We build powered wheelchairs to order and sell them through mobility dealers. They ask for an all-terrain power wheelchair with a fully powered seat, for users who live on farms, tracks and rough gardens.

1. Volume is 300 a year. The user weighs up to 160 kg.
2. It drives through an 800 mm doorway, and weighs no more than 220 kg without the user.
3. It reaches 9 km/h on the level and gives three hours of mixed outdoor driving on a charge. It runs on 24 V, as our dealers' chargers do. Drives and electronics are protected to IP54.
4. Fully loaded, it climbs a slope of 1 in 6 and stands there with the power off.
5. Ground clearance at rest is at least 110 mm. Each wheel has at least 45 mm of vertical travel in all.
6. The turning radius is at most 1.6 m at the middle of the outer front tyre. It must also be able to steer while standing on dry paving.
7. With the user aboard, the seat rises 250 mm, from a seat base no higher than 570 mm. It tilts back 40 degrees, the back reclines to 140 degrees from the seat, and the legs rise to 160 degrees at the knee. Every position holds without power.
8. A user may stand on the footplates, 785 N on each.
9. Four tie-down points for vehicle transport follow ISO 7176-19, each with a clear opening of 25 x 50 mm.
10. A dealer changes the batteries without a hoist. A helper can push the chair when its drives are off.

This is a premium product: function and reliability come before cost, but tooling must suit the volume. We have a general metalworking and assembly shop, with outside suppliers for castings, forgings, plastics, rubber, upholstery, finishing, electronics and standard components.

**Design reasoning**

**What the ground and the user ask**

My mass estimate for the chair is 208 kg. I size for the 249 kg that it would weigh with gel batteries, which leaves a margin: 249 + 160 = 409 kg, or 4,012 N. That is 1,000 N a wheel on average; I take 1,200 N on a front wheel. A slope of 1 in 6 asks 4,012 x 0.164 = 660 N, and soft ground at 5% another 200 N: 860 N together.

The seat lift carries the user and some 54 kg of moving parts, 2.1 kN. The hardest case for the leg rests is a standing user.

**Four driven wheels, two of them steered**

Two driven wheels and castors would need 860 / 2 x 0.178 m = 77 N m a wheel on that slope, and castors dig in. Four fixed wheels that skid round lose too: dragging them sideways on paving takes about 4 x 0.7 x 1,000 N x 0.317 m = 890 N m. Each tyre would have to push with 890 / (4 x 0.2775 m) = 800 N, more than the 700 N that it grips.

So each wheel gets its own bought 700 W gearmotor, 26:1, with 45 N m rated and 110 N m peak. Four give 4 x 45 / 0.178 = 1,010 N. At 150 rpm the chair does 10 km/h on unloaded tyres. Each motor's 4 N m spring brake holds 104 N m at the wheel, against the 29 N m that the slope asks.

**Steering while standing still**

One braked front wheel resists with about 0.7 x 1,200 N x 0.112 m = 94 N m. Through the linkage, both ask an estimated 185 N m at full lock. The servo's 250 W at 4,500 rpm is 0.53 N m; x 600 x 0.7 gives 223 N m, and it is rated at 200. That margin is small, so the controller normally opens the front brakes and rolls the wheels round their kingpins. A slip coupling at 250 N m protects the gear.

The wheel's middle lies 103.5 mm outside its kingpin, which therefore sees 1,200 x 0.1035 = 124 N m; 300 N sideways at the ground, 268 mm below the lower bearing, can add 80. On 20 mm of 42CrMo4, 204 N m is 260 MPa. Two 32004 taper roller bearings, 39 mm apart between centres, carry some 5.5 kN against a static rating of 27 kN.

The servo stands on a shelf forked over the central keel. A folded brace takes the tie rods' side push back to the bulkhead.

**Room for wheel travel and batteries**

Each wheel has its own arm: leading in front, trailing behind. A damper stroke of 13 mm, through levers of about 4.0 and 4.5, gives some 52 mm of travel in front and 59 mm behind.

Two lithium iron phosphate batteries of 100 Ah, each 330 x 171 x 220 mm, stand side by side in a welded tub, low between the axles. End to end they would be 660 mm long, longer than the 633 mm wheelbase. The tub's front corners and the arm pockets are cut back for the steered tyres.

**Lifting from a low seat**

The deck over the batteries is 374 mm high. Even with the seat base at the permitted 570 mm, only 196 mm remain, and a single-stage column cannot close into that and still rise 250 mm. One scissor stage can: its seat pan goes from 512 to 812 mm.

A flat scissor needs most torque: 2.1 kN x 0.416 m = 0.87 kN m. A lever and link give the 8 kN actuator an effective arm of 164 mm there, so it has 1.31 kN m. At the top it has 8 x 0.127 = 1.02 kN m against 0.52. The inner legs are 12.7 mm plate because they carry the raised seat's sideways load; the outer ones are 9.53 mm. Bronze rollers run in channels, and the lowered seat rests on rubber pads, not on the links.

**Tilting without tipping**

On a fixed rear pivot, a tilt of 45 degrees would move the user's centre of mass 159 mm back. Here the rear pivot slides 138 mm forward as two links raise the front, which leaves about 21 mm.

The start is the hardest point. The user asks 1,570 N x 0.248 m = 389 N m, and the seat an estimated 120 more. The actuator gives 10 kN x 0.065 m = 650 N m.

A user who stands on the footplates is 0.79 m ahead of the rear pivot. With the seat's own 120 N m, that would pull on the tilt actuator with (1,570 x 0.79 + 120) / 0.065 = 21 kN, and it holds 15. So at level a foot on each seat bearer lies on the upper cross tube, 0.383 m ahead of the pivot, and the two take 1,360 / 0.383 = 3.6 kN. The actuator's end switch is set with the seat on them.

**Back and legs**

A push-up on the armrests asks about 300 N m of each side of the back. One central actuator would send that through the cross beam, so each cane has its own: 8 kN x 0.047 m = 376 N m.

Each leg rest has a slim 2 kN actuator that holds 8 kN at rest; a whole user on one footplate asks an estimated 6.7 kN. The footplate's extension is tempered 42CrMo4 for the same reason. The leg rests lift out of milled aluminium receivers after a latch is pulled, and a docking plug parts with them.

**Making 300 a year**

- Plates of S355 and sheets of S235 are laser-cut, and bent where needed. Tenons locate the main chassis plates for welding, so they need few fixtures. Bearing seats are bored and pivot tubes reamed after welding, since heat moves them.
- Pins, bosses and sleeves are turned.
- Rims, 1,200 a year, are sand cast in A356 and turned. That volume does not pay for a die.
- Body panels are vacuum formed ABS, which needs only one-sided tools and draft.
- Injection moulds are kept for footplates, hub caps, armrest covers and the electronics box.
- Cushions and body pads are self-skinning foam.
- Motors, servo, actuators, dampers, control modules, lamps and batteries are bought.

**Power across moving joints**

A 175 A fuse link joins the batteries, and a 150 A breaker isolates them. Two modules drive the wheels. A 70 A relay feeds the seat and steering circuits, and the stop switch drops it.

The seat's supply, lift, bus and lamp leads rise through a cable chain that rolls out as the seat comes down. Other leads hang in free loops or flex between ties at the joints.

**Assembly, and reaching the batteries**

Weld and coat the frames; fit servo, dampers, arms, knuckles and steering linkage; then modules, harness and batteries. The lift base closes the tub as its lid. Scissor, seat, back, legs and armrests follow, then panels and wheels.

For service, press the breaker, lift off the leg rests, take off both end covers, unplug servo and tail lamps, and undo four M10 screws. The lid swings up 65 degrees with the seat on it, helped by two gas springs. Two of the screws lock it open, and each 12.5 kg battery lifts out by its handles.

**Check against the brief**

1. User of 160 kg: met by the drive and seat sums above. Structure and stability on slopes, seat raised, to be tested.
2. Doorway: met, 701 mm over the tyres. Mass: not shown, since an estimated 208 kg against 220 leaves under 6%. Gel batteries of 115 Ah would weigh 66 kg the pair and bring it to 249 kg; the lithium iron phosphate ones weigh about 25, so it is 249 - 66 + 25 = 208. But they take ballast away and need chargers to suit. They are specified for 150 A, and 240 A for 10 s; the power modules' limits must keep the drives within that, as the motor currents can peak at 4 x 75 = 300 A. The 12 kg left must cover the changes still to come: their mass has to be worked out, and the chair weighed.
3. Speed: 10 km/h at the unloaded radius of 178 mm, but the soft tyres settle to 156 mm, which could give only 150 x 2π x 0.156 x 0.06 = 8.8 against the 9 asked. The firmer ones of point 5 keep at least 163 mm, and so 9.2; to be measured. Three hours: to be tested; at 6 km/h, 200 N x 1.67 m/s / 0.7 x 3 h = 1,430 Wh of a nominal 2,560. Supply: 24 V, but whether your dealers' chargers suit the lithium batteries must be checked. IP54: specified for drives, actuators, control modules, the joystick, its plug and the freewheel switch; to be tested. The battery tub is open to drain and vent, so the batteries, which hold electronics, are specified to it too.
4. Slope: met, 1,010 N against 860, and the brakes hold.
5. Clearance: probably missed with the user aboard. It is 125 mm under the motor plates on unloaded tyres, but soft tyres with an estimated 170 mm of ground contact settle by 178 - sqrt(178² - 85²) = 22 mm, which leaves 103. To be tested. Firmer tyres must settle 15 mm at most, with 2 x sqrt(178² - 163²) = 143 mm of contact; that costs grip on soft ground. Wheel travel: met, 52 mm at the worse axle.
6. Turning radius: met, about 1.4 m. Steering at a standstill: 200 N m against an estimated 185 is too close to count as met with the front wheels braked. What it takes with them rolling has to be worked out and tested; if that isn't clearly less, the servo must be stronger.
7. Seat: met, with 300 mm of lift from 512 mm, tilt to 45 degrees, back to 160 and knees to 180. All screws lock themselves. The ranges do not all combine: tilt plus back angle is held to 160 degrees, and below full height the knees cannot bend tighter than 117.
8. Standing: missed, since the chair could tip. The leg actuators and the seat's stops at level hold, but the user's 1,570 N x 0.37 m = 580 N m meets little more from the chair's own weight. With gel batteries that would be about 770; the lighter ones leave only 770 - 41 x 9.81 x 0.409 = 606, and weight 0.02 m further forward would tip it. So a fold-down foot on the keel's nose, 0.18 m ahead of the front axle, must reach the ground before anyone stands, and bar driving while down. Then 1,570 x (0.37 - 0.18) = 298 N m meets 606 + 208 x 9.81 x 0.18 = 973. Its hinge, lock and switch have to be worked out, and the whole tested.
9. Tie-downs: openings met. The powder coat takes about 0.2 mm off, so they are at least 25.5 x 50.5 mm in bare steel. Crash strength to be tested; a rear eye starts to yield at about 5 kN of strap pull at 45 degrees, and must then bend without tearing. But 20 g in the standard's crash test pulls 208 x 196 / 2 = 20.4 kN forward on each, or 20.4 / cos 45° = 29 kN along its strap, so the rear eyes and their path into the chassis must be redesigned for that.
10. Batteries: met, no hoist needed for 12.5 kg each; the hand force on the lid, an estimated 100 N, is to be tested. Pushing: not shown yet. One lever frees all four wheels, but the force to push isn't known: soft ground asks some 200 N, and the drag of the four gearmotors has to be worked out and added. The steering stays held. The helper steers with the joystick, or winds the servo with a key if the batteries are flat. Is that enough for you, or should a small reserve battery keep joystick and steering alive?

Cost: not costed. The many welded plates are its main driver.

The model that follows doesn't have the firmer tyres, the fold-down foot or the stronger rear eyes yet. We can't release the chair until they are all built and tested.

design.py (build123d, millimetres) builds the pieces and their assembly, and ends with product, the parts list, where each made piece names the folder of its shop programs. Its other words: bodies: what moves as one, the first standing still; joins: how the copies of a body hold; joints: a tree, each at 0 in the pose drawn; stops: copies that meet at the end of a range; loops: pins that close a linkage; couples: gears, screws, belts and cables; rolls: how it runs on the floor; springs: their two ends; cables: drawn only; order: each copy with the way it comes from, and how far; show: about six seconds of the product at work; along: threaded on before the wire is fixed; slings: cloth or cord fast to two bodies; carries: the load of its use; yearly: how many are made in a year; spec: the ratings, loads, sizes and flows of such a product; drives: what moves each axis; tools: tool points with their payload. Part 1 of 6:

FILE: design.py
"""Four-wheel-drive all-terrain power wheelchair with lift, tilt, recline and two elevating leg rests.

x runs forward, z up, y to the user's left. Side outlines are given as (forward, up) or (forward, up, corner radius);
w is the distance out from the middle plane, and s is +1 on the user's right (-y) and -1 on the left.
"""
import math
from bisect import bisect
from contextlib import contextmanager
from functools import cache
from itertools import accumulate

from build123d import *


# ---------------------------------------------------------------- stock and fits
T2, T3, T5, T6, T8, T10, T13, T16 = 1.9, 3.04, 4.76, 6.35, 7.94, 9.53, 12.7, 15.88  # sheet and plate
PAN_T, WALL = 2.28, 3  # aluminium sheet; the wall of square tube
BEND_R = {T2: 2.5, PAN_T: 3, T3: 4}  # inside radius by thickness
CLEAR = {3: 3.4, 4: 4.5, 5: 5.5, 6: 6.6, 8: 9, 10: 11}  # clearance holes by screw size
PITCH = {3: 0.5, 4: 0.7, 5: 0.8, 6: 1, 8: 1.25, 10: 1.5, 12: 1.75}
LEAD_IN, DRAFT, RIB_DRAFT = 0.5, 1.5, 0.6  # chamfer; degrees on mouldings
PIN_HOLE, PIN_D, SHAFT_D = 16, 15.95, 15.875  # pivots: reamed hole, turned pin, bright bar
BUSH_OD, BUSH_FLANGE_T = 18, 1  # flanged dry bushes for 16 mm pins; sold oversize, drawn as pressed in
END_PLAY = 0.35
CAP_D, CAP_T, CAP_SINK = 25, 4, 13.44  # cap washers, countersunk for ISO 10642 M6
CAP_THREAD, CAP_DRILL = 14, 18
SMALL_PIN_D, SMALL_CAP_D, SMALL_CAP_T = 9.96, 16, 3.5  # the leg rests' pivots, in holes reamed to 10
SINK = {5: 11.2, 6: CAP_SINK, 8: 17.92}  # heads of ISO 10642
WASHER_T = 1  # ISO 7089 M5
END_WASHER_D, END_WASHER_T = 34, T5  # it spans the bore of a wheel, of a kingpin's collar or of the steering crank
CLINCH_HOLE = {4: 5.4, 5: 6.4, 6: 8.7}  # for self-clinching nuts
CLEVIS_HALF = 14.8  # forks for the 12 mm clevis pins
RAIL_SLEEVE_D = 14  # welded through tubes that screws clamp
HUB_OD = 25  # welded pivot tubes
EYE_HOLE = 10.1  # for 10 mm shoulder screws
SLOT_FIT, TENON_SHORT = 0.1, 0.3  # tenons locate welded plates: play a side in the slot, and how far they end within it

# ---------------------------------------------------------------- wheels
AXLE_X, AXLE_Z, TRACK_W = 313, 178, 277.5
KINGPIN_X = AXLE_X + 7
FRONT_AXLE, REAR_AXLE = (KINGPIN_X, AXLE_Z), (-AXLE_X, AXLE_Z)
BEAD_R, FLANGE_R, RIM_HALF, RIM_FACE = 76.2, 90, 50, 55  # 6 inch bead seat
BEAD_GRIP = 1.6  # the tyre is stretched onto it
TYRE_WALL = [(90, 50), (98, 60), (112, 69), (130, 72.5), (148, 69), (161, 57), (168, 33), (170, 0)]  # radius, half width
TYRE_ROOM = [(88, 38), (104, 58), (130, 65), (154, 52), (163, 0)]
VALVE_TURN, VALVE_R, VALVE_Z = 60, 62, (-18, 18)  # the bent valve stands behind a window
KNOBS = 28
KNOB_ROWS = [(177.7, 0, 0, 0, 19, 22), (176.4, 28, 7, 0.5, 19, 19), (171.5, 55, 24, 0, 20, 21), (155.5, 68, 62, 0.5, 18, 12)]  # top radius, place across, lean, stagger, length, width
BARREL_R, BARREL_MOUTH_R = 69, 70.5
DISH_Z, SPOKE_BACK_Z, LIP_R, DISH_R = 42, 32, 73, 46
WINDOW_R, WINDOW_AT, WINDOW_CORNER = 56, 90, 5
RIM_HUB_R, RIM_BORE, RIM_SEAT_Z, RIM_RECESS = 24, 25, 30, 36
KEY_W, KEY_TO = 8, 15.8  # DIN 6885 keyway for a 25 mm shaft
RIM_RIB_AT, RIM_RIB_R = 66, 8
HUB_CAP_R, HUB_CAP_T = 44, 2
SNAP_Z, SNAP_DEEP = (DISH_Z - 5.9, DISH_Z - 2.9), 0.8  # the groove for the hub cap's bead
FRONT_SPOKE, REAR_SPOKE = -90, 178  # where one spoke points

# ---------------------------------------------------------------- gearmotors
MOUNT_W, MOUNT_HALF, MOUNT_BORE, MOUNT_SCREW = 188, 53, 96.2, 41
MOUNT_HOLES = [(a * MOUNT_SCREW, b * MOUNT_SCREW) for a in (1, -1) for b in (1, -1)]
GEAR_RATIO = 26
MOTOR_R, MOTOR_FRONT, MOTOR_BACK, BRAKE_R, BRAKE_BACK = 50, -22, -136, 43, -172
MOTOR_PLUG, RELEASE_END = (72, 0, -112), (62, 0, -160)  # where the lead leaves its plug, and the Bowden cable the brake
SHAFT_SHOULDER = TRACK_W - MOUNT_W
SHAFT_END = SHAFT_SHOULDER + RIM_SEAT_Z - 0.5

# ---------------------------------------------------------------- chassis
TUB_Z, TUB_W, TUB_TOP, DECK_Z = 134, 174, 368, 371
BAY_FRONT, BAY_REAR = 79, -254
BATTERY = (330, 171, 220)  # group 31 block
BAY_X = BAY_REAR + BATTERY[0] / 2
BUFFER_T, BUFFER_Z = 4, 260  # foam, squeezed by a quarter or more
CLAMP_X, CLAMP_B, CLAMP_HALF = (BAY_X - 70, BAY_X + 70), 40, 165  # two bars under the lid press the batteries down
PAD_L, PAD_T = 30, 7  # rubber of 45 Shore A between bar and battery, squeezed by a seventh: 1 kN each
BATTERY_POST_X, BATTERY_POST_W, BATTERY_STEP, BATTERY_POST_D = 143, 35.5, 18, 18
POST_TOP, POST_Y = TUB_Z + T3 + BATTERY[2] - 4, BATTERY[1] / 2 - BATTERY_POST_W
LUG_T, LUG_B, LUG_L, BOOT_WALL, BOOT_ROOM = 2, 14, 17, 2.5, 7  # the boot covers post, lug and screw
BULKHEAD_FLANGE, DECK_SCREW_OUT, DECK_SCREWS_Y = 32, 19, (-140, 140)
LID_PIVOT, LID_OPEN, LID_ARM_Z, LID_PACKER_X = (-395, 398), 65, (383, 409), (-278, -230)  # the lid swings up about it, with lift and seat
LID_LOCK_R, LID_LOCK_TURN = 40, -120  # a screw through the arm's finger locks it open
STRUT_FOOT, STRUT_TOP, STRUT_PIN_D = (-330, 294), (-84, 352), 7.95  # gas springs 8/18 with eyes 8.1
STRUT_EYE, STRUT_EYE_B, STRUT_PLAY, STRUT_LUG_HALF, STRUT_LUG_R = 16, 10, 0.8, 21, 12
CORNER_CUT, CORNER_TOP = 7.5, 245  # the tub's front corners are cut off for the steered tyres
SUPPLY_PORT, PORT_D = (50, 349), 25  # out from the middle, height
FRONT_FACE, DOUBLER_HALF, DOUBLER_Z = BAY_FRONT + T3 + T6, 110, (140, 362)
KEEL_TENONS, PIVOT_TENON, DAMPER_TENON = [(190, 230), (290, 330)], (213, 243), (327, 351)  # heights in the doubler
SHELF_X, SHELF_HALF, SHELF_FORK_HALF, SHELF_Z = (178, KINGPIN_X + 44), 46, 15, 262  # the screw heads under it clear the steered gearmotors at full bump
KEEL_STEP_X, KEEL_TOP, KEEL_LOW = 215, DOUBLER_Z[1], 255
KEEL = [(FRONT_FACE, 175), (200, 205, 60), (499, 212, 6), (491, 290, 40), (455, 420, 6), (436, 434.5, 5), (405, 437.5, 3), (405, 412, 4), (440, 402, 12),
        (462, 300, 30), (462, KEEL_LOW, 5), (SHELF_X[1], KEEL_LOW, 5), (SHELF_X[1], SHELF_Z), (KEEL_STEP_X, SHELF_Z), (KEEL_STEP_X, KEEL_TOP, 10), (FRONT_FACE, KEEL_TOP)]
BRACE_HALF, BRACE_ROOT_HALF, BRACE_TAPER_X, BRACE_TENON = 36, 104, (96, 186), (300, 330)  # the brace takes the tie rods' side push from the shelf to the doubler
TRAY_Z, TRAY_W, TRAY_REAR = 268, 152, -428
TRAY_SIDE = [(BAY_REAR - T3, TRAY_Z - 1), (BAY_REAR - T3, 330), (-314, 330, 8), (-316, 415, 3), (-402, 419, 8), (-429, 398, 8), (TRAY_REAR - 9, 290, 4), (TRAY_REAR, 284), (TRAY_REAR, TRAY_Z - 1)]
TRAY_NOTCH = (-419, 62, 108)  # for the rear motors' leads: how far forward, and between which widths
POWER_MODULE, POWER_MODULE_AT, POWER_MODULE_EARS = (104, 136, 42), (-366, 73), [(0, 60), (0, -60)]
POWER_PLUGS, PLUG_X, PLUG_H = (-39, -13, 13, 39), 26, 10  # from the middle outward: bus, battery, front motor, rear motor
BREAKER, BREAKER_EAR, BREAKER_X, BREAKER_Z, BREAKER_SCREWS = (74, 48, 36), 5.5, -424, 372, (-29, 29)
BREAKER_PANEL, BUTTON_D, FINGER_HOLE = (42, 400), 16, 25  # half width, top; the button lies behind a hole in the rear cover
FUSE_BOX, FUSE_Z, FUSE_SCREWS, FUSE_PLUGS = (72, 48, 34), 300, (-44, 44), (-24, 0, 24)  # plugs from the right: supply, seat, steering
FREEWHEEL_BOX, FREEWHEEL_X, FREEWHEEL_SCREWS = (42, 64, 26), -404, [(-10, 40), (-10, -40)]
FREEWHEEL_L, FREEWHEEL_SWING, FREEWHEEL_DROP, FREEWHEEL_OUTLETS = 64, 50, 16, (-24, -12, 12, 24)
POCKET_X, POCKET_Z, POCKET_W = (-116, BAY_FRONT + T3), (143, 318), 230.3
POCKET_RELIEF = (62, 214)  # its lower front corner gives way to the steered tyre: to this x at the foot, up to this height
TAB, TAB_HOLE = (26, 28), 19  # panel tabs: width, length; screw from the welded edge

# ---------------------------------------------------------------- suspension
FRONT_PIVOT, FRONT_EYE, FRONT_TOP = (114, 228), (180, 191), (130, 347)
FRONT_CRANK = [(176, 203), (151, 195.5, 8), (133, 233), (96, 220), (140, 165, 25), (184, 179)]
REAR_PIVOT, REAR_EYE, REAR_TOP = (-76, 176), (-84, 229), (69, 287.5)
BEAM, BEAM_W, BEAM_OVERHANG, HEAD_Z = 38.1, 55, 17, 278
PIVOT_LUG_W = 96.4
FRONT_TUBE_W = T10 / 2 + BUSH_FLANGE_T + END_PLAY
FRONT_TUBE_L = PIVOT_LUG_W - BUSH_FLANGE_T - END_PLAY - FRONT_TUBE_W
REAR_TUBE_W = TUB_W + T3 + T10 + BUSH_FLANGE_T + END_PLAY
REAR_TUBE_L = POCKET_W - BUSH_FLANGE_T - END_PLAY - REAR_TUBE_W
FORK_GAP, FRONT_FORK_W, REAR_FORK_W = 17.3, 25, MOUNT_W + T10
DAMPER_L, DAMPER_BUMP, DAMPER_DROOP = math.dist(FRONT_EYE, FRONT_TOP), 7, 6
SPRING_FROM, SPRING_TO, SPRING_R, SPRING_WIRE, SPRING_TURNS = 28, 116, 16.5, 8.5, 6
PISTON_AT, PISTON_L = 72, 10
DAMPER_BOSS_D = 22
DAMPER_PAD_X, DAMPER_PAD_Z = (36, POCKET_X[1]), (256, 309)

# ---------------------------------------------------------------- steering
KINGPIN_W, KNUCKLE_TOP_Z = 174, 235
HOUSING_Z, HOUSING_L, HOUSING_D = 253, 70, 50
BEARING_BORE, BEARING_OD, BEARING_B, CUP_B, CUP_SHOULDER = 20, 42, 15, 12, 36  # taper roller bearing 32004
SEAL_BORE, SEAL_B, SEAL_ROOM = 30, 7, 8
CUP_SEAT, CUP_DEEP = BEARING_OD - 0.02, SEAL_ROOM + BEARING_B  # N7
HEAD_END_W = 156
POST_BACK, POST_W, POST_D, POST_HOLE = 64, 175, 28, 18
BALL_Z, BALL_B, BALL_BORE, BALL_SEAT_D, BALL_SPACER_L = 332, 14, 10, 14, 5  # rod ends M10, ISO 12240-4 series K
SERVO_X, CRANK_Z, CRANK_T, CRANK_BALL_W = KINGPIN_X - 1, BALL_Z + BALL_B / 2 + BALL_SPACER_L, T13, 14  # the balls hang under the crank, beside the servo's drum
SERVO_HALF, SERVO_BASE_H, SERVO_H = 46, 43, 72
SERVO_MOTOR, SERVO_BRAKE = (68, 88), (40, 34)  # across, long
SERVO_SCREWS, SERVO_THREAD = [(SERVO_X + x, y) for x in (-30, 30) for y in (-30, 30)], 18
SERVO_SHAFT, SERVO_FLATS, SERVO_SHAFT_THREAD = 32, 20, 20
STEER_RATED, STEER_SLIP = 200, 250  # N m at the crank
STEER_RANGE = 34  # at the crank: 36 degrees on the inner wheel, 31 on the outer, whose track has a radius of 1400
WORM_Y, WORM_Z = 14, 22  # the axis of the servo's motor and brake passes the keel, so that a key reaches its end
SERVO_PLUGS = [(100, WORM_Y, 70), (68, WORM_Y, 70)]  # motor; encoder and brake
ROD_END_H, ROD_END_THREAD, TIE_ROD_L = 43, 20, 110

# ---------------------------------------------------------------- lift
FOOT, KNUCKLE, SHOULDER = (282, 423), (158, 591), (282, 759)  # the scissor's lower pivot, middle pin and upper pivot
LOW_ROLLER, TOP_ROLLER = (2 * KNUCKLE[0] - FOOT[0], FOOT[1]), (2 * KNUCKLE[0] - FOOT[0], SHOULDER[1])
LIFT_TRAVEL = 300  # the pan comes down to 512 above the floor
HALF_LEG = math.dist(FOOT, KNUCKLE)
LIFT_SWING = math.degrees(math.asin((KNUCKLE[1] - FOOT[1]) / HALF_LEG) - math.asin((KNUCKLE[1] - FOOT[1] - LIFT_TRAVEL / 2) / HALF_LEG))
BASE_W, BASE_X = 171, (-280, 322)
BASE_SIDE = [(BAY_REAR - BULKHEAD_FLANGE, DECK_Z - 1), (BASE_X[1], DECK_Z - 1), (BASE_X[1], 440, 4), (303, 440, 4), (299, 407, 6), (262, 407, 8), (238, 437, 10), (BASE_X[0], 437, 5), (BASE_X[0], 392, 10), (BAY_REAR - BULKHEAD_FLANGE, 386, 10)]
RAIL_SCREWS_X = [-85 + 44.6 * k for k in range(6)]
RAIL_SPARE, RAIL_SPARE_D = 11, 4
DECK_PORT = (160, 72)
CHANNEL_H, CHANNEL_B, CHANNEL_WALL = 31.75, 19.05, 4
LOW_CHANNEL_X, TOP_CHANNEL_X = (-160, 160), (-168, 215)
ROLLER_D, ROLLER_B, ROLLER_BORE, ROLLER_W = 23.3, 12.5, 12, 154
STUD_D = 21
INNER_LEG_W, OUTER_LEG_W, TILT_LINK_W = 122.2, 136.4, 110
INNER_LEG_T = T13  # the inner legs carry the raised seat's sideways load
INNER_RAIL_W, OUTER_CHEEK_W = 108.75, 162
INNER_LEG = [(300, 425), (293, 452, 20), (274, 496, 15), (281, 514, 14), (192, 609, 40), (165, 634, 40), (45, 769), (23, 749), (141, 612, 30), (143, 585), (175, 560, 30), (234, 502, 25), (237, 469, 40), (259, 423, 12), (268, 412)]  # behind the outer leg it clears the tilt pin's cap when the seat is down
OUTER_LEG = [(22, 433), (134, 558, 30), (131, 600, 30), (222, 709, 25), (254, 711, 25), (268, 755), (295, 757), (289, 726, 25), (262, 686, 25), (240, 686, 8), (192, 630, 25), (193, 584, 30), (46, 413)]
LEG_PEG = [(108, 516), (86, 539, 2), (80, 532, 2), (100, 510)]
LEG_HOLES, LEG_HOLE_D = [(108, 515), (88, 493)], 4
LEG_PLUG, LEG_PLUG_L, LEG_PLUG_PROUD = (255, 498), 10, 0.5
TORQUE_TUBE, TORQUE_WALL, TOP_TUBE, TOP_WALL = 34.925, 7.94, 28.575, 4.8
LUG_RING_R, FIN_R, FIN_HALF = 21, 32, 104  # a fin along the torque tube takes the links' thrust, and passes the tilt's tie bar by 2
CROSS_TUBE = 25.4
FOOT_LUG = [(FOOT[0] - 30, DECK_Z + T3), (BASE_X[1], DECK_Z + T3), (BASE_X[1], 442, 5), (301, 442, 5), (298, FOOT[1]), (FOOT[0] - 14, FOOT[1])]
HOOK_BAR, HOOK_BAR_D = (311, 431), 12.7
FOOT_TENON, RIB_TENONS = (262, 302), [(-140, -100), (170, 210)]  # in the deck
REST_PAD, REST_PAD_X = (50, 16), 130  # the lowered seat stands on them, and not on the lift's links
LIFT_W, RIB_GAP = 44, 54  # the lift's drive lies right of the middle, the tilt's left of it
LIFT_REAR, LIFT_EYE = (-150, 436), (241, 503)
LEVER_PIVOT, LEVER_PIN, LUG_PIN = (197, 405), (180, 458), (268, 504)
RIB = [(-167, DECK_Z + T3), (FOOT[0] - CROSS_TUBE / 2, DECK_Z + T3), (FOOT[0] - CROSS_TUBE / 2, 399), (215, 424, 20), (-105, 424, 30), (-140, 452, 14), (-167, 452, 14)]
LEVER = [(180, 405), (213, 396), (224, 440, 60), (251, 499), (231, 506), (226, 483, 8), (176, 470)]
LIFT_LUG = [(267, 409), (243, 428, 25), (255.5, 505), (281, 505), (293, 452, 30), (293.5, 425)]  # its front flank clears the upper frame when the seat is down
LIFT_LINK = [(177, 469), (186, 448), (228, 463.5, 60), (263, 470, 25), (280, 502), (256.5, 507), (252, 491.5, 11), (214, 484.5, 80)]
LINK_HALF = CLEVIS_HALF - T8 + T13
LIFT_TUBE_END, LIFT_ROD_L, LIFT_ROD_D = 233, 196, 20
CHEEK = [(TOP_CHANNEL_X[1], SHOULDER[1] + CHANNEL_H / 2), (TOP_CHANNEL_X[1], SHOULDER[1] - CHANNEL_H / 2), (232, 724, 14), (254, 724, 14), (267, 742, 8), (282, 743), (282, 775), (262, 775, 5), (253, 759, 5), (228, 759, 5), (222, SHOULDER[1] + CHANNEL_H / 2)]
BRIDGE_L, BRIDGE_SCREWS_W = 32, (112, 140)
BRIDGE_X = TOP_CHANNEL_X[0] + BRIDGE_L / 2
BRACKET_X, BRACKET_LOW, BRACKET_PLATE_HALF, BRACKET_HALF = -205, 708, 100, 156
SEAT_MODULE, SEAT_MODULE_Z, SEAT_MODULE_SCREWS = (50, 190, 113), 708, [(y, z) for y in (-85, 85) for z in (722, 762)]
SEAT_PLUGS, SEAT_INLETS = (-48, -24, 0, 24, 48), [(x, z) for z in (51, 70, 89) for x in (-41, -23)]
CHAIN_X, CHAIN_B, CHAIN_DEEP, CHAIN_WALL, CHAIN_PITCH = -185, 28, 20, 2, 19.5
CHAIN_BEND_Y, CHAIN_MOUTH_Y, CHAIN_SCREWS_Y = 60, 84, (91, 105)  # both ends point to the left
TIE_DOWN_AT, TIE_DOWN_RISE, TIE_DOWN_L, TIE_DOWN_DEEP = (-210, 434), 9, 156, 29
TIE_DOWN_EYE, TIE_DOWN_BAR = (25.5, 50.5), 13.75  # the opening of 25 x 50 that ISO 7176-19 asks for, with room for the powder coat, and the steel round it
DRIVER_AT, DRIVER_BOX, DRIVER_WALL = (-14, 64), (156, 84, 32), 3.5
BOARD, BOARD_T, BOARD_Z, BOARD_SCREWS = (92, 72), 1.6, 10, [(a * 41.5, b * 31.5) for a in (1, -1) for b in (1, -1)]
GLAND_D, GLAND_L, GLAND_Y = 16, 25, 15
LID_GASKET_T, LID_SQUEEZE = 1.5, 0.3
DRIVER_EARS = [(a * 45, b * 49) for a, b in ((1, 1), (-1, -1))]
LID_SCREWS = [(a * x, b * y) for a, x, y in ((1, 80, 32), (-1, 80, 32), (0, 0, 44)) for b in (1, -1)]

# ---------------------------------------------------------------- tilt and seat; seat outlines are taken from the canes' foot, along and square to the rails
TILT, TILT_RANGE = 42, (0, 45)
SLIDER = (24, SHOULDER[1])
SEAT_SLIDER, SEAT_LINK = (32, -136), (210, -101)
TILT_TIE = (318, 734)
TILT_LINK = [(141.5, 916), (336, 781, 16), (337, 735), (306, 728), (295, 745), (268, 750), (256, 778, 20), (243, 801, 25), (125, 892)]
TILT_WINDOW = [(269, 812, 1.5), (284, 801, 1.5), (278, 793, 1.5), (263, 804, 1.5)]
TILT_W, TILT_EYE = -14, (250, SHOULDER[1])
TILT_TUBE_END, TILT_ROD_L, TILT_MOTOR_OFF = 192, 192, 42
SUB_RAIL_W, CENTRE_LUG_W = 78.57, 5.75
RAIL_V, RAIL_H, RAIL_B, RAIL_W, RAIL_U = -85, 34.925, 25.4, 219.6, (-12, 505)
RAIL_MID = RAIL_V - RAIL_H / 2
CROSS_U = (112, 487)
SEAT_STOP_U, SEAT_STOP_V = (401, 429), SEAT_SLIDER[1] + TOP_TUBE / 2 + 0.2  # at level the bearers' feet lie on the upper cross tube; 0.2 is for the two powder coats
SUB_RAIL = [(12, RAIL_V, 6), (18, -136), (42, -147), (150, -140, 60), (290, -119, 60), (SEAT_STOP_U[0] - 3, -119), (SEAT_STOP_U[0], SEAT_STOP_V),
            (SEAT_STOP_U[1], SEAT_STOP_V), (SEAT_STOP_U[1] + 3, -119), (508, -119, 5), (508, RAIL_V)]
CENTRE_LUG = [(22, -126), (40, -148), (130, -117, 6), (132, RAIL_V), (80, RAIL_V, 20)]
ACCESSORY_U, ACCESSORY_H, ACCESSORY_HOLES_U = (392, 490), 23, [402 + 26 * k for k in range(4)]
RAIL_HOLES_U, RAIL_PAIR = [141 + 53 * k for k in range(5)], (132, 9)  # a row of holes, and a pair above and below its start
PAN_U, PAN_HALF, PAN_TABS_U = (26, 499), 213, (150, 450)
PAN_SCREWS = [(u, s * (SUB_RAIL_W - TAB_HOLE)) for u in PAN_TABS_U for s in (1, -1)]
PAN_V = RAIL_V + PAN_T
CUSHION = [(36, -29), (120, -28), (270, -15), (400, 0), (490, 2)]  # along the seat, top
CUSHION_HALF, SITTER = 212, (280, -14)  # the seated user's centre of mass lies over this point
BACK_PIVOT, RECLINE_FOOT = (0, -68), (-45, -104)
HINGE_T, HINGE_SCREWS_U = T6, (33, 60, 87)
HINGE_PIN_D, HINGE_PINS = 10, [(7, -99), (114, RAIL_MID)]  # they carry the back's moment from the outer plate into the rail; the inner plate is welded to it
HINGE_PLATE = [(-48, -117), (127, -118, 16), (127, -83, 16), (62, -80, 70), (22, -38, 15), (-22, -46, 15), (-50, -70, 20), (-50, -95)]
HINGE_INNER = [(-48, -117), (96, -118, 6), (96, RAIL_V, 6), (66, -82, 30), (18, -48, 14), (-18, -50, 14), (-52, -94)]
HINGE_SPARE = [(28, -66), (-25, -74)]

# ---------------------------------------------------------------- back; its outlines are taken from the canes' foot, square to and along the canes
BACK_ANGLE, RECLINE_RANGE = 95, (95, 160)
CANE_D, CANE_WALL, CANE_V, CANE_W = 25.4, 3, (-14, 343), RAIL_W + RAIL_B / 2
CANE_BOSSES_V = (0, 122, 163)
BACK_END_PLAY = 0.6  # a side: it outlasts the sawn widths of seat and back
BACK_PLATE_W = RAIL_W + RAIL_B + HINGE_T + BUSH_FLANGE_T + BACK_END_PLAY
LINK_LOW, LINK_TOP, RECLINE_EYE, ARM_PIVOT = (-41, -33), (-86, 82), (-42, 207), (-46, 143)
BACK_PLATE = [(14, 4), (-12, 8), (-24, -16, 12), (-50, -22), (-50, -44), (-16, -82), (20, -72, 12)]
CURVED_LINK = [(-97, 80), (-84, 18, 150), (-51, -39), (-32, -27), (-66, 24, 130), (-74, 86)]  # a fixed brace: the back turns on one pin and doesn't slide
LINK_SLOT_AT, LINK_SLOT = (-71, 20), (18, 5)
ARM_BRACKET = [(14, 176, 10), (-28, 176, 5), (-35, 193, 4), (-88, 189, 4), (-98, 178, 4), (-100, 168, 4), (-146, 167, 5), (-146, 132, 8), (-108, 124, 12), (-98, 72), (-74, 76), (-60, 84, 8), (-22, 82, 8), (-14, 108, 6), (14, 108, 10)]
CANE_PLATE = [(-12.7, 192), (-12.7, 336), (-48, 333, 8), (-48, 272, 8), (-21, 268, 6), (-21, 224, 6), (-54, 220, 12), (-54, 194, 12)]
BEAM_AT, BACK_BEAM, BEAM_PORTS = (-30, 301), (32, 52), [(a * 9, b * 18) for a in (1, -1) for b in (1, -1)]
SHELL_U, SHELL_V, SHELL_FLANGE_V, SHELL_TOP_HALF = BEAM_AT[0] + BACK_BEAM[0] / 2, (62, 505), 345, 140
SHELL_SCREWS_W = (-150, -50, 50, 150)
PAD_U = SHELL_U + PAN_T
BACK_PAD = [(60, 209, 34, 40), (100, 211, 42, 118), (145, 211, 48, 164), (200, 211, 54, 171), (245, 211, 57, 158), (300, 209, 58, 104),
            (376, 198, 55, 56), (450, 172, 46, 46), (495, 148, 37, 36), (520, 120, 22, 20)]  # along the canes, half width, front in the middle, front of the wings
BEAM_TOP = BEAM_AT[1] + BACK_BEAM[1] / 2
HEAD_TUBE, HEAD_TUBE_V, KNOB_V = 19.05, (BEAM_TOP + T5, 490), 460
HEAD_FOOT_HALF, HEAD_FOOT_SCREWS = 32, [(a * 9, b * 22) for a in (1, -1) for b in (1, -1)]  # on the beam
HEAD_POST, HEAD_POST_V, HEAD_POST_R, HEAD_WALL = 12.7, (400, 560), 1, 2.5
HEAD_SOCKET_U = SHELL_U - HEAD_TUBE / 2
HEAD_U = SHELL_U - HEAD_WALL - HEAD_POST / 2  # the knob presses the post on the front wall of its socket, which is 1.35 wider
HEAD_LOW, HEAD_TOP = [(HEAD_U, 529), (HEAD_U, 550)], (3, 623)
HEAD_LINK = [(HEAD_U - 11, 520, 6), (HEAD_U + 9, 520, 6), (HEAD_U + 9, 578, 15), (11, 616), (-4, 631), (HEAD_U - 14, 590, 20)]
HEAD_BACK_U, HEAD_PLATE, HEAD_PLATE_V = 26, (70, 60), 640
HEAD_PAD = [(0, 590, 738, 24, 66), (45, 590, 733, 24, 66), (75, 588, 706, 29, 72), (100, 584, 678, 40, 84), (122, 583, 664, 56, 97), (136, 591, 654, 70, 101), (143, 605, 640, 83, 98)]  # out from the middle, bottom, top, rear, front

# ---------------------------------------------------------------- armrests and joystick, in the seat's outlines
ARM_BORE, ARM_PIN_D, ARM_BUSH_T, ARM_HUB_D, ARM_HUB_L = 20, 19.95, 1.5, 34, 35.5  # two bushes, set wide, take a sideways lean
ARM_CAP_D, ARM_CAP_HOLE = 39, 40
ARM_W = BACK_PLATE_W + T6 + ARM_BUSH_T + END_PLAY
ARM_FLIP, ARM_TAIL, ARM_TAIL_HALF, STOP_AT, STOP_R = 110, 160, 9, 48, 6.5  # it rests past upright; the tail's direction; the stops are screw heads
ARM_PLATE = [(-50, 112), (20, 68, 150), (128, 34, 14), (152, 78, 20), (152, 104, 5), (92, 104, 5), (90, 84, 6), (118, 80, 6), (112, 66, 6), (38, 96, 150), (-36, 158)]
ARM_COVER = [(-62, 108), (16, 62, 160), (134, 26, 15), (140, 62, 15), (42, 97, 150), (-30, 163)]
ARM_HUB_R, ARM_COVER_H, ARM_HUB_H, ARM_COVER_WALL, ARM_COVER_SCREWS = 37, 24, 32, 2.5, [(10, 95), (100, 56)]
ARM_RAIL, ARM_RAIL_U, ARM_RAIL_V = 25.4, (88, 378), 94
ARM_RAIL_W = ARM_W + T10 + ARM_RAIL / 2
ARM_SCREWS_U, ARM_PAD_SCREWS_U, ARM_SLOTS, ARM_SLOT_B = (105, 141), (170, 240), [(258, 310), (320, 368)], 5
ARM_PAD_U, ARM_PAD_HALF, ARM_PAD_H, ARM_BOARD = (50, 410), 31, 46, (280, 36)
ARM_SPARE_U, ARM_SPARE_D, ARM_SPARE_SCREW = (122, 185, 215), 4, (133, 73)  # holes in the rail, and a screw in the plate, for accessories
STICK_BAR, STICK_BAR_U, STICK_BAR_SCREWS_U = 19.05, (285, 478), (298, 335)
STICK_BLOCK_U, STICK_BLOCK_H, STICK_SCREWS_U = (430, 478), 31.75, (442, 466)
STICK_V = ARM_RAIL_V - ARM_RAIL / 2 + STICK_BLOCK_H
STICK_U = 463
JOYSTICK = [(425, 0, 8), (500, 0, 60), (545, 14, 70), (621, 112, 7), (607, 124, 7), (545, 62, 150), (505, 39, 60), (425, 39, 8)]  # along, over its foot
STICK_HALF = 42
STICK_SEAM, SEAM_B = [(420, 22), (503, 22), (545, 38), (617, 122)], 0.8  # where the joystick module's two shells meet
CHARGE_AT, CHARGE_D = (512, 12), 22  # the charging socket under its bend
PLUG_U, PLUG_EAR, PLUG_DROP = (352, 402), 6, 14.5

# ---------------------------------------------------------------- leg rests; the shin's outlines are taken from the knee, along and square to the tube
KNEE, KNEE_ANGLE, KNEE_RANGE, LEG_W = (624, 102), 124, (95, 180), 250
RECEIVER_U, RECEIVER_SCREWS_U, RECEIVER_H, RECEIVER_SPARE_U = (372, 468, 508, 515, 581), (388, 433, 478), (36, 50), 410
RECEIVER_T, RECEIVER_OUT, RECEIVER_SEAT, RECEIVER_BORE, DRAIN_D = 19, 273, 11, 14.5, 4  # its front screw is counterbored, down to a seat of 11
RECEIVER_TOP = RAIL_MID + RECEIVER_H[1] / 2
SOCKET, SOCKET_DEEP, SOCKET_R = 26, 44, 5  # milled; the coated hanger has 0.45 of play in it
HANGER, HANGER_U, HANGER_V, HANGER_R, HANGER_TURN, HANGER_TIP = 25.4, 535, (RECEIVER_TOP - SOCKET_DEEP, 25), 76.2, 50, 38
PLUNGER_D, PLUNGER_THREAD, PLUNGER_PIN, PLUNGER_TRAVEL, LATCH_DROP = 12, 20, 6, 6, 6  # the latch is on the inner face
PLUNGER_COLLAR = (8, 3)
RECEIVER_IN = LEG_W - SOCKET / 2 - PLUNGER_THREAD - 0.5
CONTACT_U, CONTACT_HALF, CONTACT_H, CONTACT_EAR, CONTACT_SCREWS = (553, 579), 11, (8, 24), 4, (-17, 17)  # socket and plug part as the leg rest is lifted off
CONTACT_MID, CONTACT_SCREW_H = sum(CONTACT_U) / 2, 16
LEG_TOP, LEG_EYE = (586, 58), (260, -30)
KNEE_PLAY = 0.8  # between the cheeks: it outlasts the width of the bent hanger
KNEE_CHEEK = [(526, 10, 4), (527, 72, 60), (572, 116, 30), (612, 122, 20), (630, 90), (604, 85, 8), (597, 52), (562, 42, 12), (547, 10, 4)]
KNEE_CAP = [(557, 111), (592, 138, 60), (640, 151, 26), (654, 104, 25), (640, 82, 15), (596, 82)]
KNEE_ROOM = [(545, 96), (592, 133, 55), (624, 141), (629, 125), (680, 174), (680, 60), (560, 60)]
KNEE_CAP_HALF, KNEE_GROOVE = 25, [(614, 60), (634, 60), (633, 111, 8), (615, 111, 8)]  # the groove passes over the pin's caps
SHIN, SHIN_WALL, SHIN_U = 22.225, 2, (-14, 288)  # drawn tube, without a weld bead
SHIN_LUG = [(222, -16, 4), (224, 10, 4), (276, 10, 4), (272, -30), (254, -40), (240, -26, 20)]
SHIN_BOLT_U, LENGTH_SCREW_U, CALF_SCREWS_U = 260, 277, (124, 154)
SHIN_COVER = [(18, -13), (100, -13), (100, 19), (60, 20, 80), (18, 32)]
EXT, EXT_CHAMFER = 17.5, 2  # milled from tempered bar of 30 HRC, to slide in the shin tube when coated
EXT_PLAY = SHIN / 2 - SHIN_WALL - EXT / 2  # two screws draw it to the tube's front and inner wall
EXT_W = LEG_W - EXT_PLAY
FOOT_BAR, FOOT_BAR_D, FOOT_BAR_W, FOOT_SCREWS_W = (535, 10), 19.05, (66, 275), (80, 186)
FLIP_U, FORK_U, WAVE_GAP, FLIP_SHOULDER = 495, (478.5, 507), 0.7, 30  # the footplate flips up on a shoulder screw, against a wave washer
FORK_V = (FOOT_BAR[1] - T16 / 2, FOOT_BAR[1] + T16 / 2 + WAVE_GAP, FOOT_BAR[1] - T16 / 2 + FLIP_SHOULDER - 0.2)
EXTENSION = [(225, -EXT / 2, 3), (FORK_U[1], -EXT / 2, 4), (FORK_U[1], FORK_V[0], 2.5), (FORK_U[0], FORK_V[0], 5), (FORK_U[0], FORK_V[1], 5), (FORK_U[1], FORK_V[1], 2.5),
             (FORK_U[1], FORK_V[2], 4), (470, FORK_V[2], 6), (440, EXT / 2, 15), (225, EXT / 2, 3)]
EXTENSION_HOLES_U, STRAP_SCREWS_U = [LENGTH_SCREW_U + 20 * k for k in range(4)], (378, 416)
FLIP_EYE_R, FLIP_TOE, FLIP_OUT = 10.5, 36, 25  # the hinge's toe bears on the extension's outer face
FOOT_STRAP_B, FOOT_SCREWS_V = 22, (25, -60)  # two straps under the bar take the heel's push
FOOTPLATE_W, FOOTPLATE_U, FOOTPLATE_DEEP, FOOTPLATE_WALL, FOOTPLATE_RIM = 133, 514, 24, 3.5, 26
FOOTPLATE = [(105, 65, 30), (-105, 65, 30), (-105, -90, 200), (-72, -170, 35), (72, -170, 35), (105, -90, 200)]  # across, ahead of the bar
CALF = [(LEG_W - SHIN / 2 - T3 / 2, 11), (LEG_W - SHIN / 2 - T3 / 2, -16), (172, -112), (108, -112), (58, -60)]  # out from the middle, square to the tube
CALF_U, CALF_PAD_T = (110, 212), 20
SIDE_PAD_U, SIDE_PAD_V, SIDE_PAD_T, SIDE_BOARD = (101, 221), (-21, 33), 24, (96, 24)

# ---------------------------------------------------------------- body
SKIN, SKIN_R, SKIN_DRAFT, GASKET_T = 3, 7, 4, 1
TAIL_STUD = 15
PANEL_W, LIP_W, LIP_LEAN = 177.5, 284, 55
DECK_STRIP = [(-250, 392), (260, 392)]
REAR_ARCH = [(-393, 343), (-369, 423), (-196, 391), (-167, 370), (-106, 256)]
FRONT_ARCH = [(91, 250), (169, 398), (200, 417), (470, 411)]
FLANK_SHOULDER, FLANK_FACE, SILL_FACE = (388, 235, 50), [(-140, 361, 257.5), (130, 337, 277.5), (-100, 268, 250)], [(-100, 268, 250), (88, 243, 263), (-112, 243, 262)]
SEAM, SEAM_GAP, FENDER_END = [(146, 470), (64, 213)], 1, 395
SIDE_TRIM = [(-410, 470), SEAM[0], SEAM[1], (-110, 246), (-137, 281), (-181, 360, 20), (-201, 376, 20), (-362, 407.5, 10), (-369, 385), (-410, 385)]
FENDER_TRIM = [(SEAM[0][0] + SEAM_GAP, SEAM[0][1]), (FENDER_END, 470), (FENDER_END, 399), (203, 404, 20), (176, 391, 20), (104, 253), (88, 208), (SEAM[1][0] + SEAM_GAP, SEAM[1][1])]
SIDE_TABS_X, REAR_TAB_X, FRONT_TABS_X = (-120, 70), -245, (222, 309)
LAMP_END, LAMP_LOW, LAMP_SCREW_X, LAMP_SCREW_W = 456, 390, 380, 230
FRONT_COVER = [(345, 448), (449, 438), (463, 424), (496, 292), (506, 185), (499, 172)]
FRONT_COVER_SIDES = [[(335, 449, 178), (460, 430, 138), (507, 175, 100)], [(335, 451, 85), (449, 440, 75), (335, 434, 178)], [(465, 424, 90), (498, 292, 80), (445, 400, 160)]]
REAR_COVER, REAR_COVER_W = [(-444, 262), (-433, 412), (-412, 425), (-283, 418)], 172
TAIL_LAMP, TAIL_LAMP_Z, TAIL_LAMP_W = (70, 24, 7), 372, 92
LOWER_PLATE_W, LOWER_SPACER_L, LOWER_CREASE, LOWER_LEAN = POCKET_W + T3 + 25, 25, 176, 22
LOWER_PLATE = [(-117, 243, 3), (84, 207.5, 3), (80, 176), (66, 140), (-101, 140), (-101, 184), (-114, 212)]
LOWER_SCREWS, LOWER_BOTTOM = [(-106, 228), (-95, 197), (69, 198)], 147


# ================================================================ sketches, stock shapes and places
def swung(point, angle, about=(0, 0)):
    a, x, y = math.radians(angle), point[0] - about[0], point[1] - about[1]
    return (about[0] + x * math.cos(a) - y * math.sin(a), about[1] + x * math.sin(a) + y * math.cos(a))


def moved(point, by, times=1):
    return (point[0] + times * by[0], point[1] + times * by[1])


def heading(a, b):
    return math.degrees(math.atan2(b[1] - a[1], b[0] - a[0]))


def outline(corners):
    """A face within corners (x, y) or (x, y, radius)."""
    points, ends, edges = [Vector(c[0], c[1]) for c in corners], [], []
    for k, corner in enumerate(corners):
        here = points[k]
        back, on = (points[k - 1] - here).normalized(), (points[(k + 1) % len(points)] - here).normalized()
        if len(corner) > 2 and corner[2]:
            half = math.radians(back.get_angle(on)) / 2
            reach = corner[2] / math.tan(half)
            ends.append((here + back * reach, here + (back + on).normalized() * (corner[2] / math.sin(half) - corner[2]), here + on * reach))
        else:
            ends.append((here,))
    for k, end in enumerate(ends):
        if (end[0] - ends[k - 1][-1]).dot(points[k] - points[k - 1]) <= 0:
            raise ValueError(f"no room for the radius at {corners[k]}")
        edges += [Edge.make_line(ends[k - 1][-1], end[0]), *([Edge.make_three_point_arc(*end)] if len(end) > 1 else [])]
    face = Face(Wire(edges))
    return face if face.normal_at().Z > 0 else -face


def alongside(path, off):
    """The corners of a line that runs off to the left of path."""
    ways = [(Vector(b[0], b[1]) - Vector(a[0], a[1])).normalized() for a, b in zip(path, path[1:])]
    left = [Vector(-way.Y, way.X) for way in ways]
    return [moved(p, tuple((a + b) / (1 + a.dot(b))), off) for p, a, b in zip(path, left[:1] + left, left + left[-1:])]


def folded(path, t, r=None):
    """The section of a sheet that is bent along path, its middle line."""
    r = r or BEND_R[t]
    turns = [0, *(1 if (heading(b, c) - heading(a, b)) % 360 < 180 else -1 for a, b, c in zip(path, path[1:], path[2:])), 0]
    left, right = ([(*p, turn and r + t * (turn != hand)) for p, turn in zip(alongside(path, hand * t / 2), turns)] for hand in (1, -1))
    return outline(left + right[::-1])


def tie(a, b, ra, rb):
    """The corners between two discs."""
    turn = heading(a, b)
    lean = math.degrees(math.acos((ra - rb) / math.dist(a, b)))
    return [moved(p, swung((r, 0), turn + k * lean)) for p, r, k in ((a, ra, 1), (a, ra, -1), (b, rb, -1), (b, rb, 1))]


def plate(t, corners, discs=(), holes=(), more=(), less=()):
    """A flat piece: its outline with discs (place, radius) and more outlines, less holes (place, diameter) and cut-outs."""
    with BuildPart() as part:
        with BuildSketch():
            for shape in (corners, *more):
                add(outline(shape))
            for at, r in discs:
                with Locations(at):
                    Circle(r)
            for shape in less:
                add(outline(shape), mode=Mode.SUBTRACT)
            for at, d in holes:
                with Locations(at):
                    Circle(d / 2, mode=Mode.SUBTRACT)
        extrude(amount=t)
    return part.part


def oblong(x0, x1, y0, y1, r=0):
    return [(x0, y0, r), (x1, y0, r), (x1, y1, r), (x0, y1, r)]


def rod(at, way, d, length):
    return Solid.make_cylinder(d / 2, length, Plane(at, z_dir=way))


def post(at, d, high):
    """A moulded boss or core pin, d across at its root; it hangs down if high is negative."""
    return Solid.make_cone(d / 2, d / 2 - abs(high) * math.tan(math.radians(RIB_DRAFT)), abs(high), Plane(at, z_dir=(0, 0, high)))


def block(x0, x1, y0, y1, z0, z1):
    return Solid.make_box(x1 - x0, y1 - y0, z1 - z0, Plane((x0, y0, z0)))


def cut(solid, *tools):
    """The solid less holes and pockets."""
    with BuildPart() as part:
        add(solid)
        for tool in tools:
            add(tool, mode=Mode.SUBTRACT)
    return part.part


def turned(profile):
    """A round piece from its half section (radius, height)."""
    with BuildPart() as part:
        with BuildSketch(Plane.XZ):
            add(outline(profile))
        revolve(axis=Axis.Z)
    return part.part


def sleeve(d, bore, length, lead=LEAD_IN):
    r, b = d / 2, bore / 2
    return turned([(b, 0), (r - lead, 0), (r, lead), (r, length - lead), (r - lead, length), (b, length)])


def bush_tube(d, bore, length):
    """A tube with a lead-in for a bush at each end."""
    r, b, c = d / 2, bore / 2, LEAD_IN
    return turned([(b + c, 0), (r - c, 0), (r, c), (r, length - c), (r - c, length), (b + c, length), (b, length - c), (b, c)])


def box_tube(across, high, wall, start, end, r=None):
    """Rectangular tube along z."""
    r = r or 1.5 * wall
    with BuildPart() as part:
        with BuildSketch(Plane.XY.offset(start)):
            RectangleRounded(across, high, r)
            add(outline(oblong(wall - across / 2, across / 2 - wall, wall - high / 2, high / 2 - wall, r - wall)), mode=Mode.SUBTRACT)
        extrude(amount=end - start)
    return part.part


def round_tube(d, wall, start, end):
    with BuildPart() as part:
        with BuildSketch(Plane.XY.offset(start)):
            Circle(d / 2)
            Circle(d / 2 - wall, mode=Mode.SUBTRACT)
        extrude(amount=end - start)
    return part.part


def tapped(at, way, d, deep):
    """A blind tapped hole: the thread, and the tapping drill's hole and point beyond it."""
    core = (d - PITCH[d]) / 2
    drilled = deep + 4 * PITCH[d]
    return Plane(at, z_dir=way).location * turned([(0, 0), (d / 2, 0), (d / 2, deep), (core, deep), (core, drilled), (0, drilled + 0.6 * core)])


def other_hand(shape):
    with BuildPart() as part:
        add(shape)
        mirror(about=Plane.XY, mode=Mode.REPLACE)
    return part.part


def frame(at, angle=0):
    """Outlines seen from the right: X forward and raised by angle, Y up, Z out to the right."""
    return Plane((at[0], 0, at[1]), x_dir=(math.cos(math.radians(angle)), 0, math.sin(math.radians(angle))), z_dir=(0, -1, 0)).location


def spot(place, at=(0, 0), w=0):
    return tuple((place * Pos(at[0], at[1], w)).position)

def way_of(place, x, y, z):
    return tuple(round(v, 5) for v in (place * Pos(x, y, z)).position - place.position)


def flat_at(place, w, t, s):
    """A plate t thick whose inner face is w out on side s."""
    return place * Pos(0, 0, w if s > 0 else -w - t)


def outward(place, at, w, s):
    return place * Pos(at[0], at[1], s * w) * Rot(0 if s > 0 else 180, 0, 0)


def inward(place, at, w, s):
    return outward(place, at, w, s) * Rot(180, 0, 0)


def pointing(place, at, way, x_dir=None):
    return place * Plane(at, x_dir=x_dir, z_dir=way).location


BASE = frame((0, 0))
SEAT_ORIGIN = moved(SLIDER, swung(SEAT_SLIDER, TILT), -1)
SEAT, BACK = frame(SEAT_ORIGIN, TILT), frame(SEAT_ORIGIN, TILT + BACK_ANGLE - 90)
TILT_PIN = moved(SEAT_ORIGIN, swung(SEAT_LINK, TILT))
SHIN_FRAME = frame(moved(SEAT_ORIGIN, swung(KNEE, TILT)), TILT + KNEE_ANGLE - 180)
PIVOT_ON_BACK = swung(BACK_PIVOT, 90 - BACK_ANGLE)
RECLINE_TOP = swung(RECLINE_EYE, BACK_ANGLE - 90)
ARM_HUB = swung(ARM_PIVOT, BACK_ANGLE - 90)
LEG_FOOT = moved(KNEE, swung(LEG_EYE, KNEE_ANGLE - 180))
STOP_LEAD = math.degrees(math.asin((ARM_TAIL_HALF + STOP_R) / STOP_AT))
ARM_STOPS = [moved(ARM_PIVOT, swung((STOP_AT, 0), a + 90 - BACK_ANGLE)) for a in (ARM_TAIL - STOP_LEAD, ARM_TAIL + ARM_FLIP + STOP_LEAD)]
TIE_DOWN = frame(TIE_DOWN_AT, -TIE_DOWN_RISE)


# ================================================================ lofted pads and housings
def section(x, y0, y1, z0, z1, n, mid, slope):
    """The outline across X at x: y0 to y1 wide at height mid, z0 to z1 high; n says how full it is above and below."""
    y, half, edges = (y0 + y1) / 2, (y1 - y0) / 2, []
    for high, power in zip((z1 - mid, z0 - mid), n):
        lean = min(slope * abs(high), 0.6 * half)
        turns = [k * math.pi / 400 for k in range(401)]
        rise = [abs(math.sin(t)) ** (2 / power) if 0 < k < 400 else 0 for k, t in enumerate(turns)]
        fine = [Vector(x, y + (half - lean * r) * math.copysign(abs(math.cos(t)) ** (2 / power), math.cos(t)), mid + high * r) for t, r in zip(turns, rise)]
        run = [0, *accumulate((b - a).length for a, b in zip(fine, fine[1:]))]
        spots = [(bisect(run, s := run[-1] * k / 12) - 1, s) for k in range(1, 12)]
        points = [fine[0], *(fine[i] + (fine[i + 1] - fine[i]) * ((s - run[i]) / (run[i + 1] - run[i])) for i, s in spots), fine[-1]]
        ways = [Vector(0, -lean, way * high).normalized() * (run[-1] / 12) for way in (1, -1)]
        edges.append(Edge.make_spline(points, ways, parameters=list(range(13)), scale=False))
    return Wire(edges)


def smooth(rows, steps, count):
    """Rows of numbers at even steps, on curves that pass through the given ones and never overshoot them."""
    rates = [[(v - u) / h for u, v in zip(a, b)] for a, b, h in zip(rows, rows[1:], steps)]
    slopes = [rates[0], *([2 * p * q / (p + q) if p * q > 0 else 0 for p, q in zip(a, b)] for a, b in zip(rates, rates[1:])), rates[-1]]
    out = []
    for i in range(count):
        s, k = i * sum(steps) / (count - 1), 0
        while k < len(steps) - 1 and s > steps[k]:
            s, k = s - steps[k], k + 1
        t, h = s / steps[k], steps[k]
        out.append([(1 + 2 * t) * (1 - t) ** 2 * a + t * (1 - t) ** 2 * h * p + t * t * (3 - 2 * t) * b + t * t * (t - 1) * h * q for a, b, p, q in zip(rows[k], rows[k + 1], slopes[k], slopes[k + 1])])
    return out


def lofted(rows, draft=2):
    """A smooth solid along X through rows (x, y0, y1, z0, z1, n, mid)."""
    steps = [math.hypot(b[0] - a[0], max(abs(v - u) for u, v in zip(a[1:5], b[1:5]))) for a, b in zip(rows, rows[1:])]
    rows = [(*r[:5], (r[5], r[6]), r[7]) for r in smooth([(*r[:5], *r[5], r[6]) for r in rows], steps, 25)]
    with BuildPart() as part:
        add(Solid.make_loft([section(*row, math.tan(math.radians(draft))) for row in rows]))
    return part.part


# ================================================================ faceted body panels
def facet(a, b, w, lean):
    """The plane through the side outline's edge a to b, w out from the middle, leaning outward by lean. The body lies right of a to b."""
    nx, ny = swung((1, 0), heading(a, b) + 90)
    c = math.cos(math.radians(lean))
    return Plane((a[0], a[1], w), x_dir=(b[0] - a[0], b[1] - a[1], 0), z_dir=(nx * c, ny * c, math.sin(math.radians(lean))))


def facets(line, w, lean):
    return [facet(a, b, w, lean) for a, b in zip(line, line[1:])]


def through(points, s=1):
    """The plane through three points (forward, up, w) that faces out on side s."""
    a, b, c = (Vector(x, z, s * w) for x, z, w in points)
    normal = (b - a).cross(c - a)
    return Plane(a, z_dir=normal if normal.Z * s > 0 else -normal)


def crystal(bounds, planes, inset):
    """What lies behind all planes within bounds, with round edges; inset gives the room under the skin."""
    core = block(*bounds)
    for plane in planes:
        core = core.split(plane.offset(-SKIN_R), keep=Keep.BOTTOM)
    return core.solids()[0].offset_3d(None, SKIN_R - inset, kind=Kind.ARC)


# ================================================================ standard parts
def socket_screw(kind, d, length):
    """ISO 7380 button, ISO 4762 cap or ISO 10642 countersunk screw."""
    r, tip = d / 2, [(0, -length), (d / 2 - 0.5, -length), (d / 2, 0.5 - length)]
    if kind == "ISO7380":
        head, high = {3: (5.7, 1.65), 4: (7.6, 2.2), 5: (9.5, 2.75), 6: (10.5, 3.3), 8: (14, 4.4), 10: (17.5, 5.5)}[d]
        profile = [*tip, (r, 0), (head / 2, 0), (head / 2, 0.15 * high), (0.43 * head, 0.55 * high), (0.26 * head, high), (0, high)]
    elif kind == "ISO4762":
        head, high = {3: 5.5, 4: 7, 5: 8.5, 6: 10, 8: 13, 10: 16}[d], d
        profile = [*tip, (r, 0), (head / 2, 0), (head / 2, 0.9 * d), (head / 2 - 0.1 * d, d), (0, d)]
    else:
        head, high = 2.24 * d, 0
        profile = [*tip, (r, r - head / 2), (head / 2, 0), (0, 0)]
    with BuildPart() as part:
        add(turned(profile))
        with BuildSketch(Plane.XY.offset(high)):
            RegularPolygon(0.3 * d, 6, major_radius=False)
        extrude(amount=-0.35 * d, mode=Mode.SUBTRACT)
    return part.part


def tapping_screw(d, length):
    return turned([(0, -length), (0.4, -length), (d / 2, 0.8 * d - length), (d / 2, 0), (0.95 * d, 0), (0.95 * d, 0.45 * d), (0.6 * d, 0.8 * d), (0, 0.8 * d)])


def nut(d, flats, high, collar=0):
    with BuildPart() as part:
        with BuildSketch():
            RegularPolygon(flats / 2, 6, major_radius=False)
        extrude(amount=high)
        if collar:
            add(rod((0, 0, high), (0, 0, 1), 0.9 * flats, collar))
        add(rod((0, 0, 0), (0, 0, 1), d, high + collar), mode=Mode.SUBTRACT)
    return part.part


def shoulder_screw(length):
    """ISO 7379, 10 mm shoulder, M8."""
    with BuildPart() as part:
        add(turned([(0, -13), (3.3, -13), (4, -12.3), (4, 0), (4.99, 0), (4.99, length), (8, length), (8, length + 7), (0, length + 7)]))
        with BuildSketch(Plane.XY.offset(length + 7)):
            RegularPolygon(2.5, 6, major_radius=False)
        extrude(amount=-4, mode=Mode.SUBTRACT)
    return part.part


def flanged_bush(bore, length, wall=BUSH_FLANGE_T, lip=4):
    r, end = bore / 2, wall - length
    return turned([(r, end), (r + wall - 0.3, end), (r + wall, end + 0.6), (r + wall, 0), (r + lip, 0), (r + lip, wall), (r, wall)])


def dowel(d, length):
    return sleeve(d, 0, length)


def threaded_rod(d, length):
    return turned([(0, -length), (d / 2, -length), (d / 2, 0), (0, 0)])


def make_bearing_cone():
    """With its rollers; its back is z = 0."""
    r = BEARING_BORE / 2
    return turned([(r + LEAD_IN, 0), (15.5, 0), (15.5, 1.5), (19.25, 3), (16.87, 14), (13, BEARING_B), (r, BEARING_B), (r, LEAD_IN)])


def make_bearing_cup():
    r, front = BEARING_OD / 2, BEARING_B - CUP_B
    return turned([(19.4, front), (r, front), (r, BEARING_B - LEAD_IN), (r - LEAD_IN, BEARING_B), (16.8, BEARING_B)])


def make_kingpin_seal():
    r, lip = BEARING_OD / 2, SEAL_BORE / 2 - 0.15
    return turned([(lip + 0.6, 0), (r, 0), (r, SEAL_B - LEAD_IN), (r - LEAD_IN, SEAL_B), (r - 1.5, SEAL_B), (r - 1.5, 1.5), (lip + 2.4, 1.5), (lip + 2.4, 6), (lip + 0.6, 6), (lip, 4.5)])


def make_rod_end():
    """Female M10 rod end: the bore along z, the shank toward +x."""
    with BuildPart() as part:
        Cylinder(13, 10.5)
        add(rod((11.5, 0, 0), (1, 0, 0), 15, ROD_END_H - 11.5))
        with BuildSketch(Plane.YZ.offset(ROD_END_H - 6.5)):
            RegularPolygon(8.5, 6, major_radius=False)
        extrude(amount=6.5)
        add(rod((ROD_END_H, 0, 0), (-1, 0, 0), 10, ROD_END_THREAD), mode=Mode.SUBTRACT)
        Sphere(9.55, mode=Mode.SUBTRACT)
    return part.part


def make_rod_end_ball():
    with BuildPart() as part:
        Sphere(9.52)
        Box(20, 20, BALL_B, mode=Mode.INTERSECT)
        Cylinder(BALL_BORE / 2, BALL_B, mode=Mode.SUBTRACT)
    return part.part


def make_cable_gland():
    """M16, the thread toward -z."""
    with BuildPart() as part:
        add(turned([(5, -8), (GLAND_D / 2, -8), (GLAND_D / 2, 5.5), (10.6, 5.5), (10.6, 19), (7.6, GLAND_L), (5, GLAND_L)]))
        add(nut(GLAND_D, 19, 3.5))
    return part.part


def clinch_nut(d, across, high):
    return turned([(d / 2, -0.9), (CLINCH_HOLE[d] / 2, -0.9), (CLINCH_HOLE[d] / 2, 0), (across / 2, 0), (across / 2, high), (d / 2, high)])


def make_clinch_stud():
    return turned([(0, 0), (2.5, 0), (2.5, 14.4), (1.9, 15), (0, 15)])


def make_washer():
    return round_tube(10, (10 - 5.3) / 2, 0, WASHER_T)


CLIP_T, CLIP_GROOVE = 1.1, 9  # DIN 6799 9


def make_clevis_pin(half=CLEVIS_HALF):
    """The head stands on z = 0; the groove is for an E-clip."""
    r, near, end = 5.97, -2 * half - 0.2, -2 * half - 4
    groove = [(r, near), (CLIP_GROOVE / 2, near), (CLIP_GROOVE / 2, near - CLIP_T - 0.05), (r, near - CLIP_T - 0.05)]
    return turned([(0, 3), (8.2, 3), (9, 2.2), (9, 0), (r, 0), *groove, (r, end + 1), (r - 1, end), (0, end)])


def make_pin_clip():
    return cut(round_tube(18.5, (18.5 - CLIP_GROOVE) / 2, 0, CLIP_T), block(0, 10, -3.8, 3.8, 0, CLIP_T))


def make_grommet():
    """The panel's face is z = 0, and the panel lies below it."""
    hole, bore, flange = PORT_D / 2, 9.5, 15
    return turned([(bore, 2, 0.4), (flange, 2, 0.8), (flange, 0), (hole, 0), (hole, -T3), (hole + 1, -T3), (hole - 1, -T3 - 2.5), (bore, -T3 - 2.5, 0.4)])


PLUG_GRIP = 0.04  # as sold the ribs stand 0.5 proud and bend over in the tube
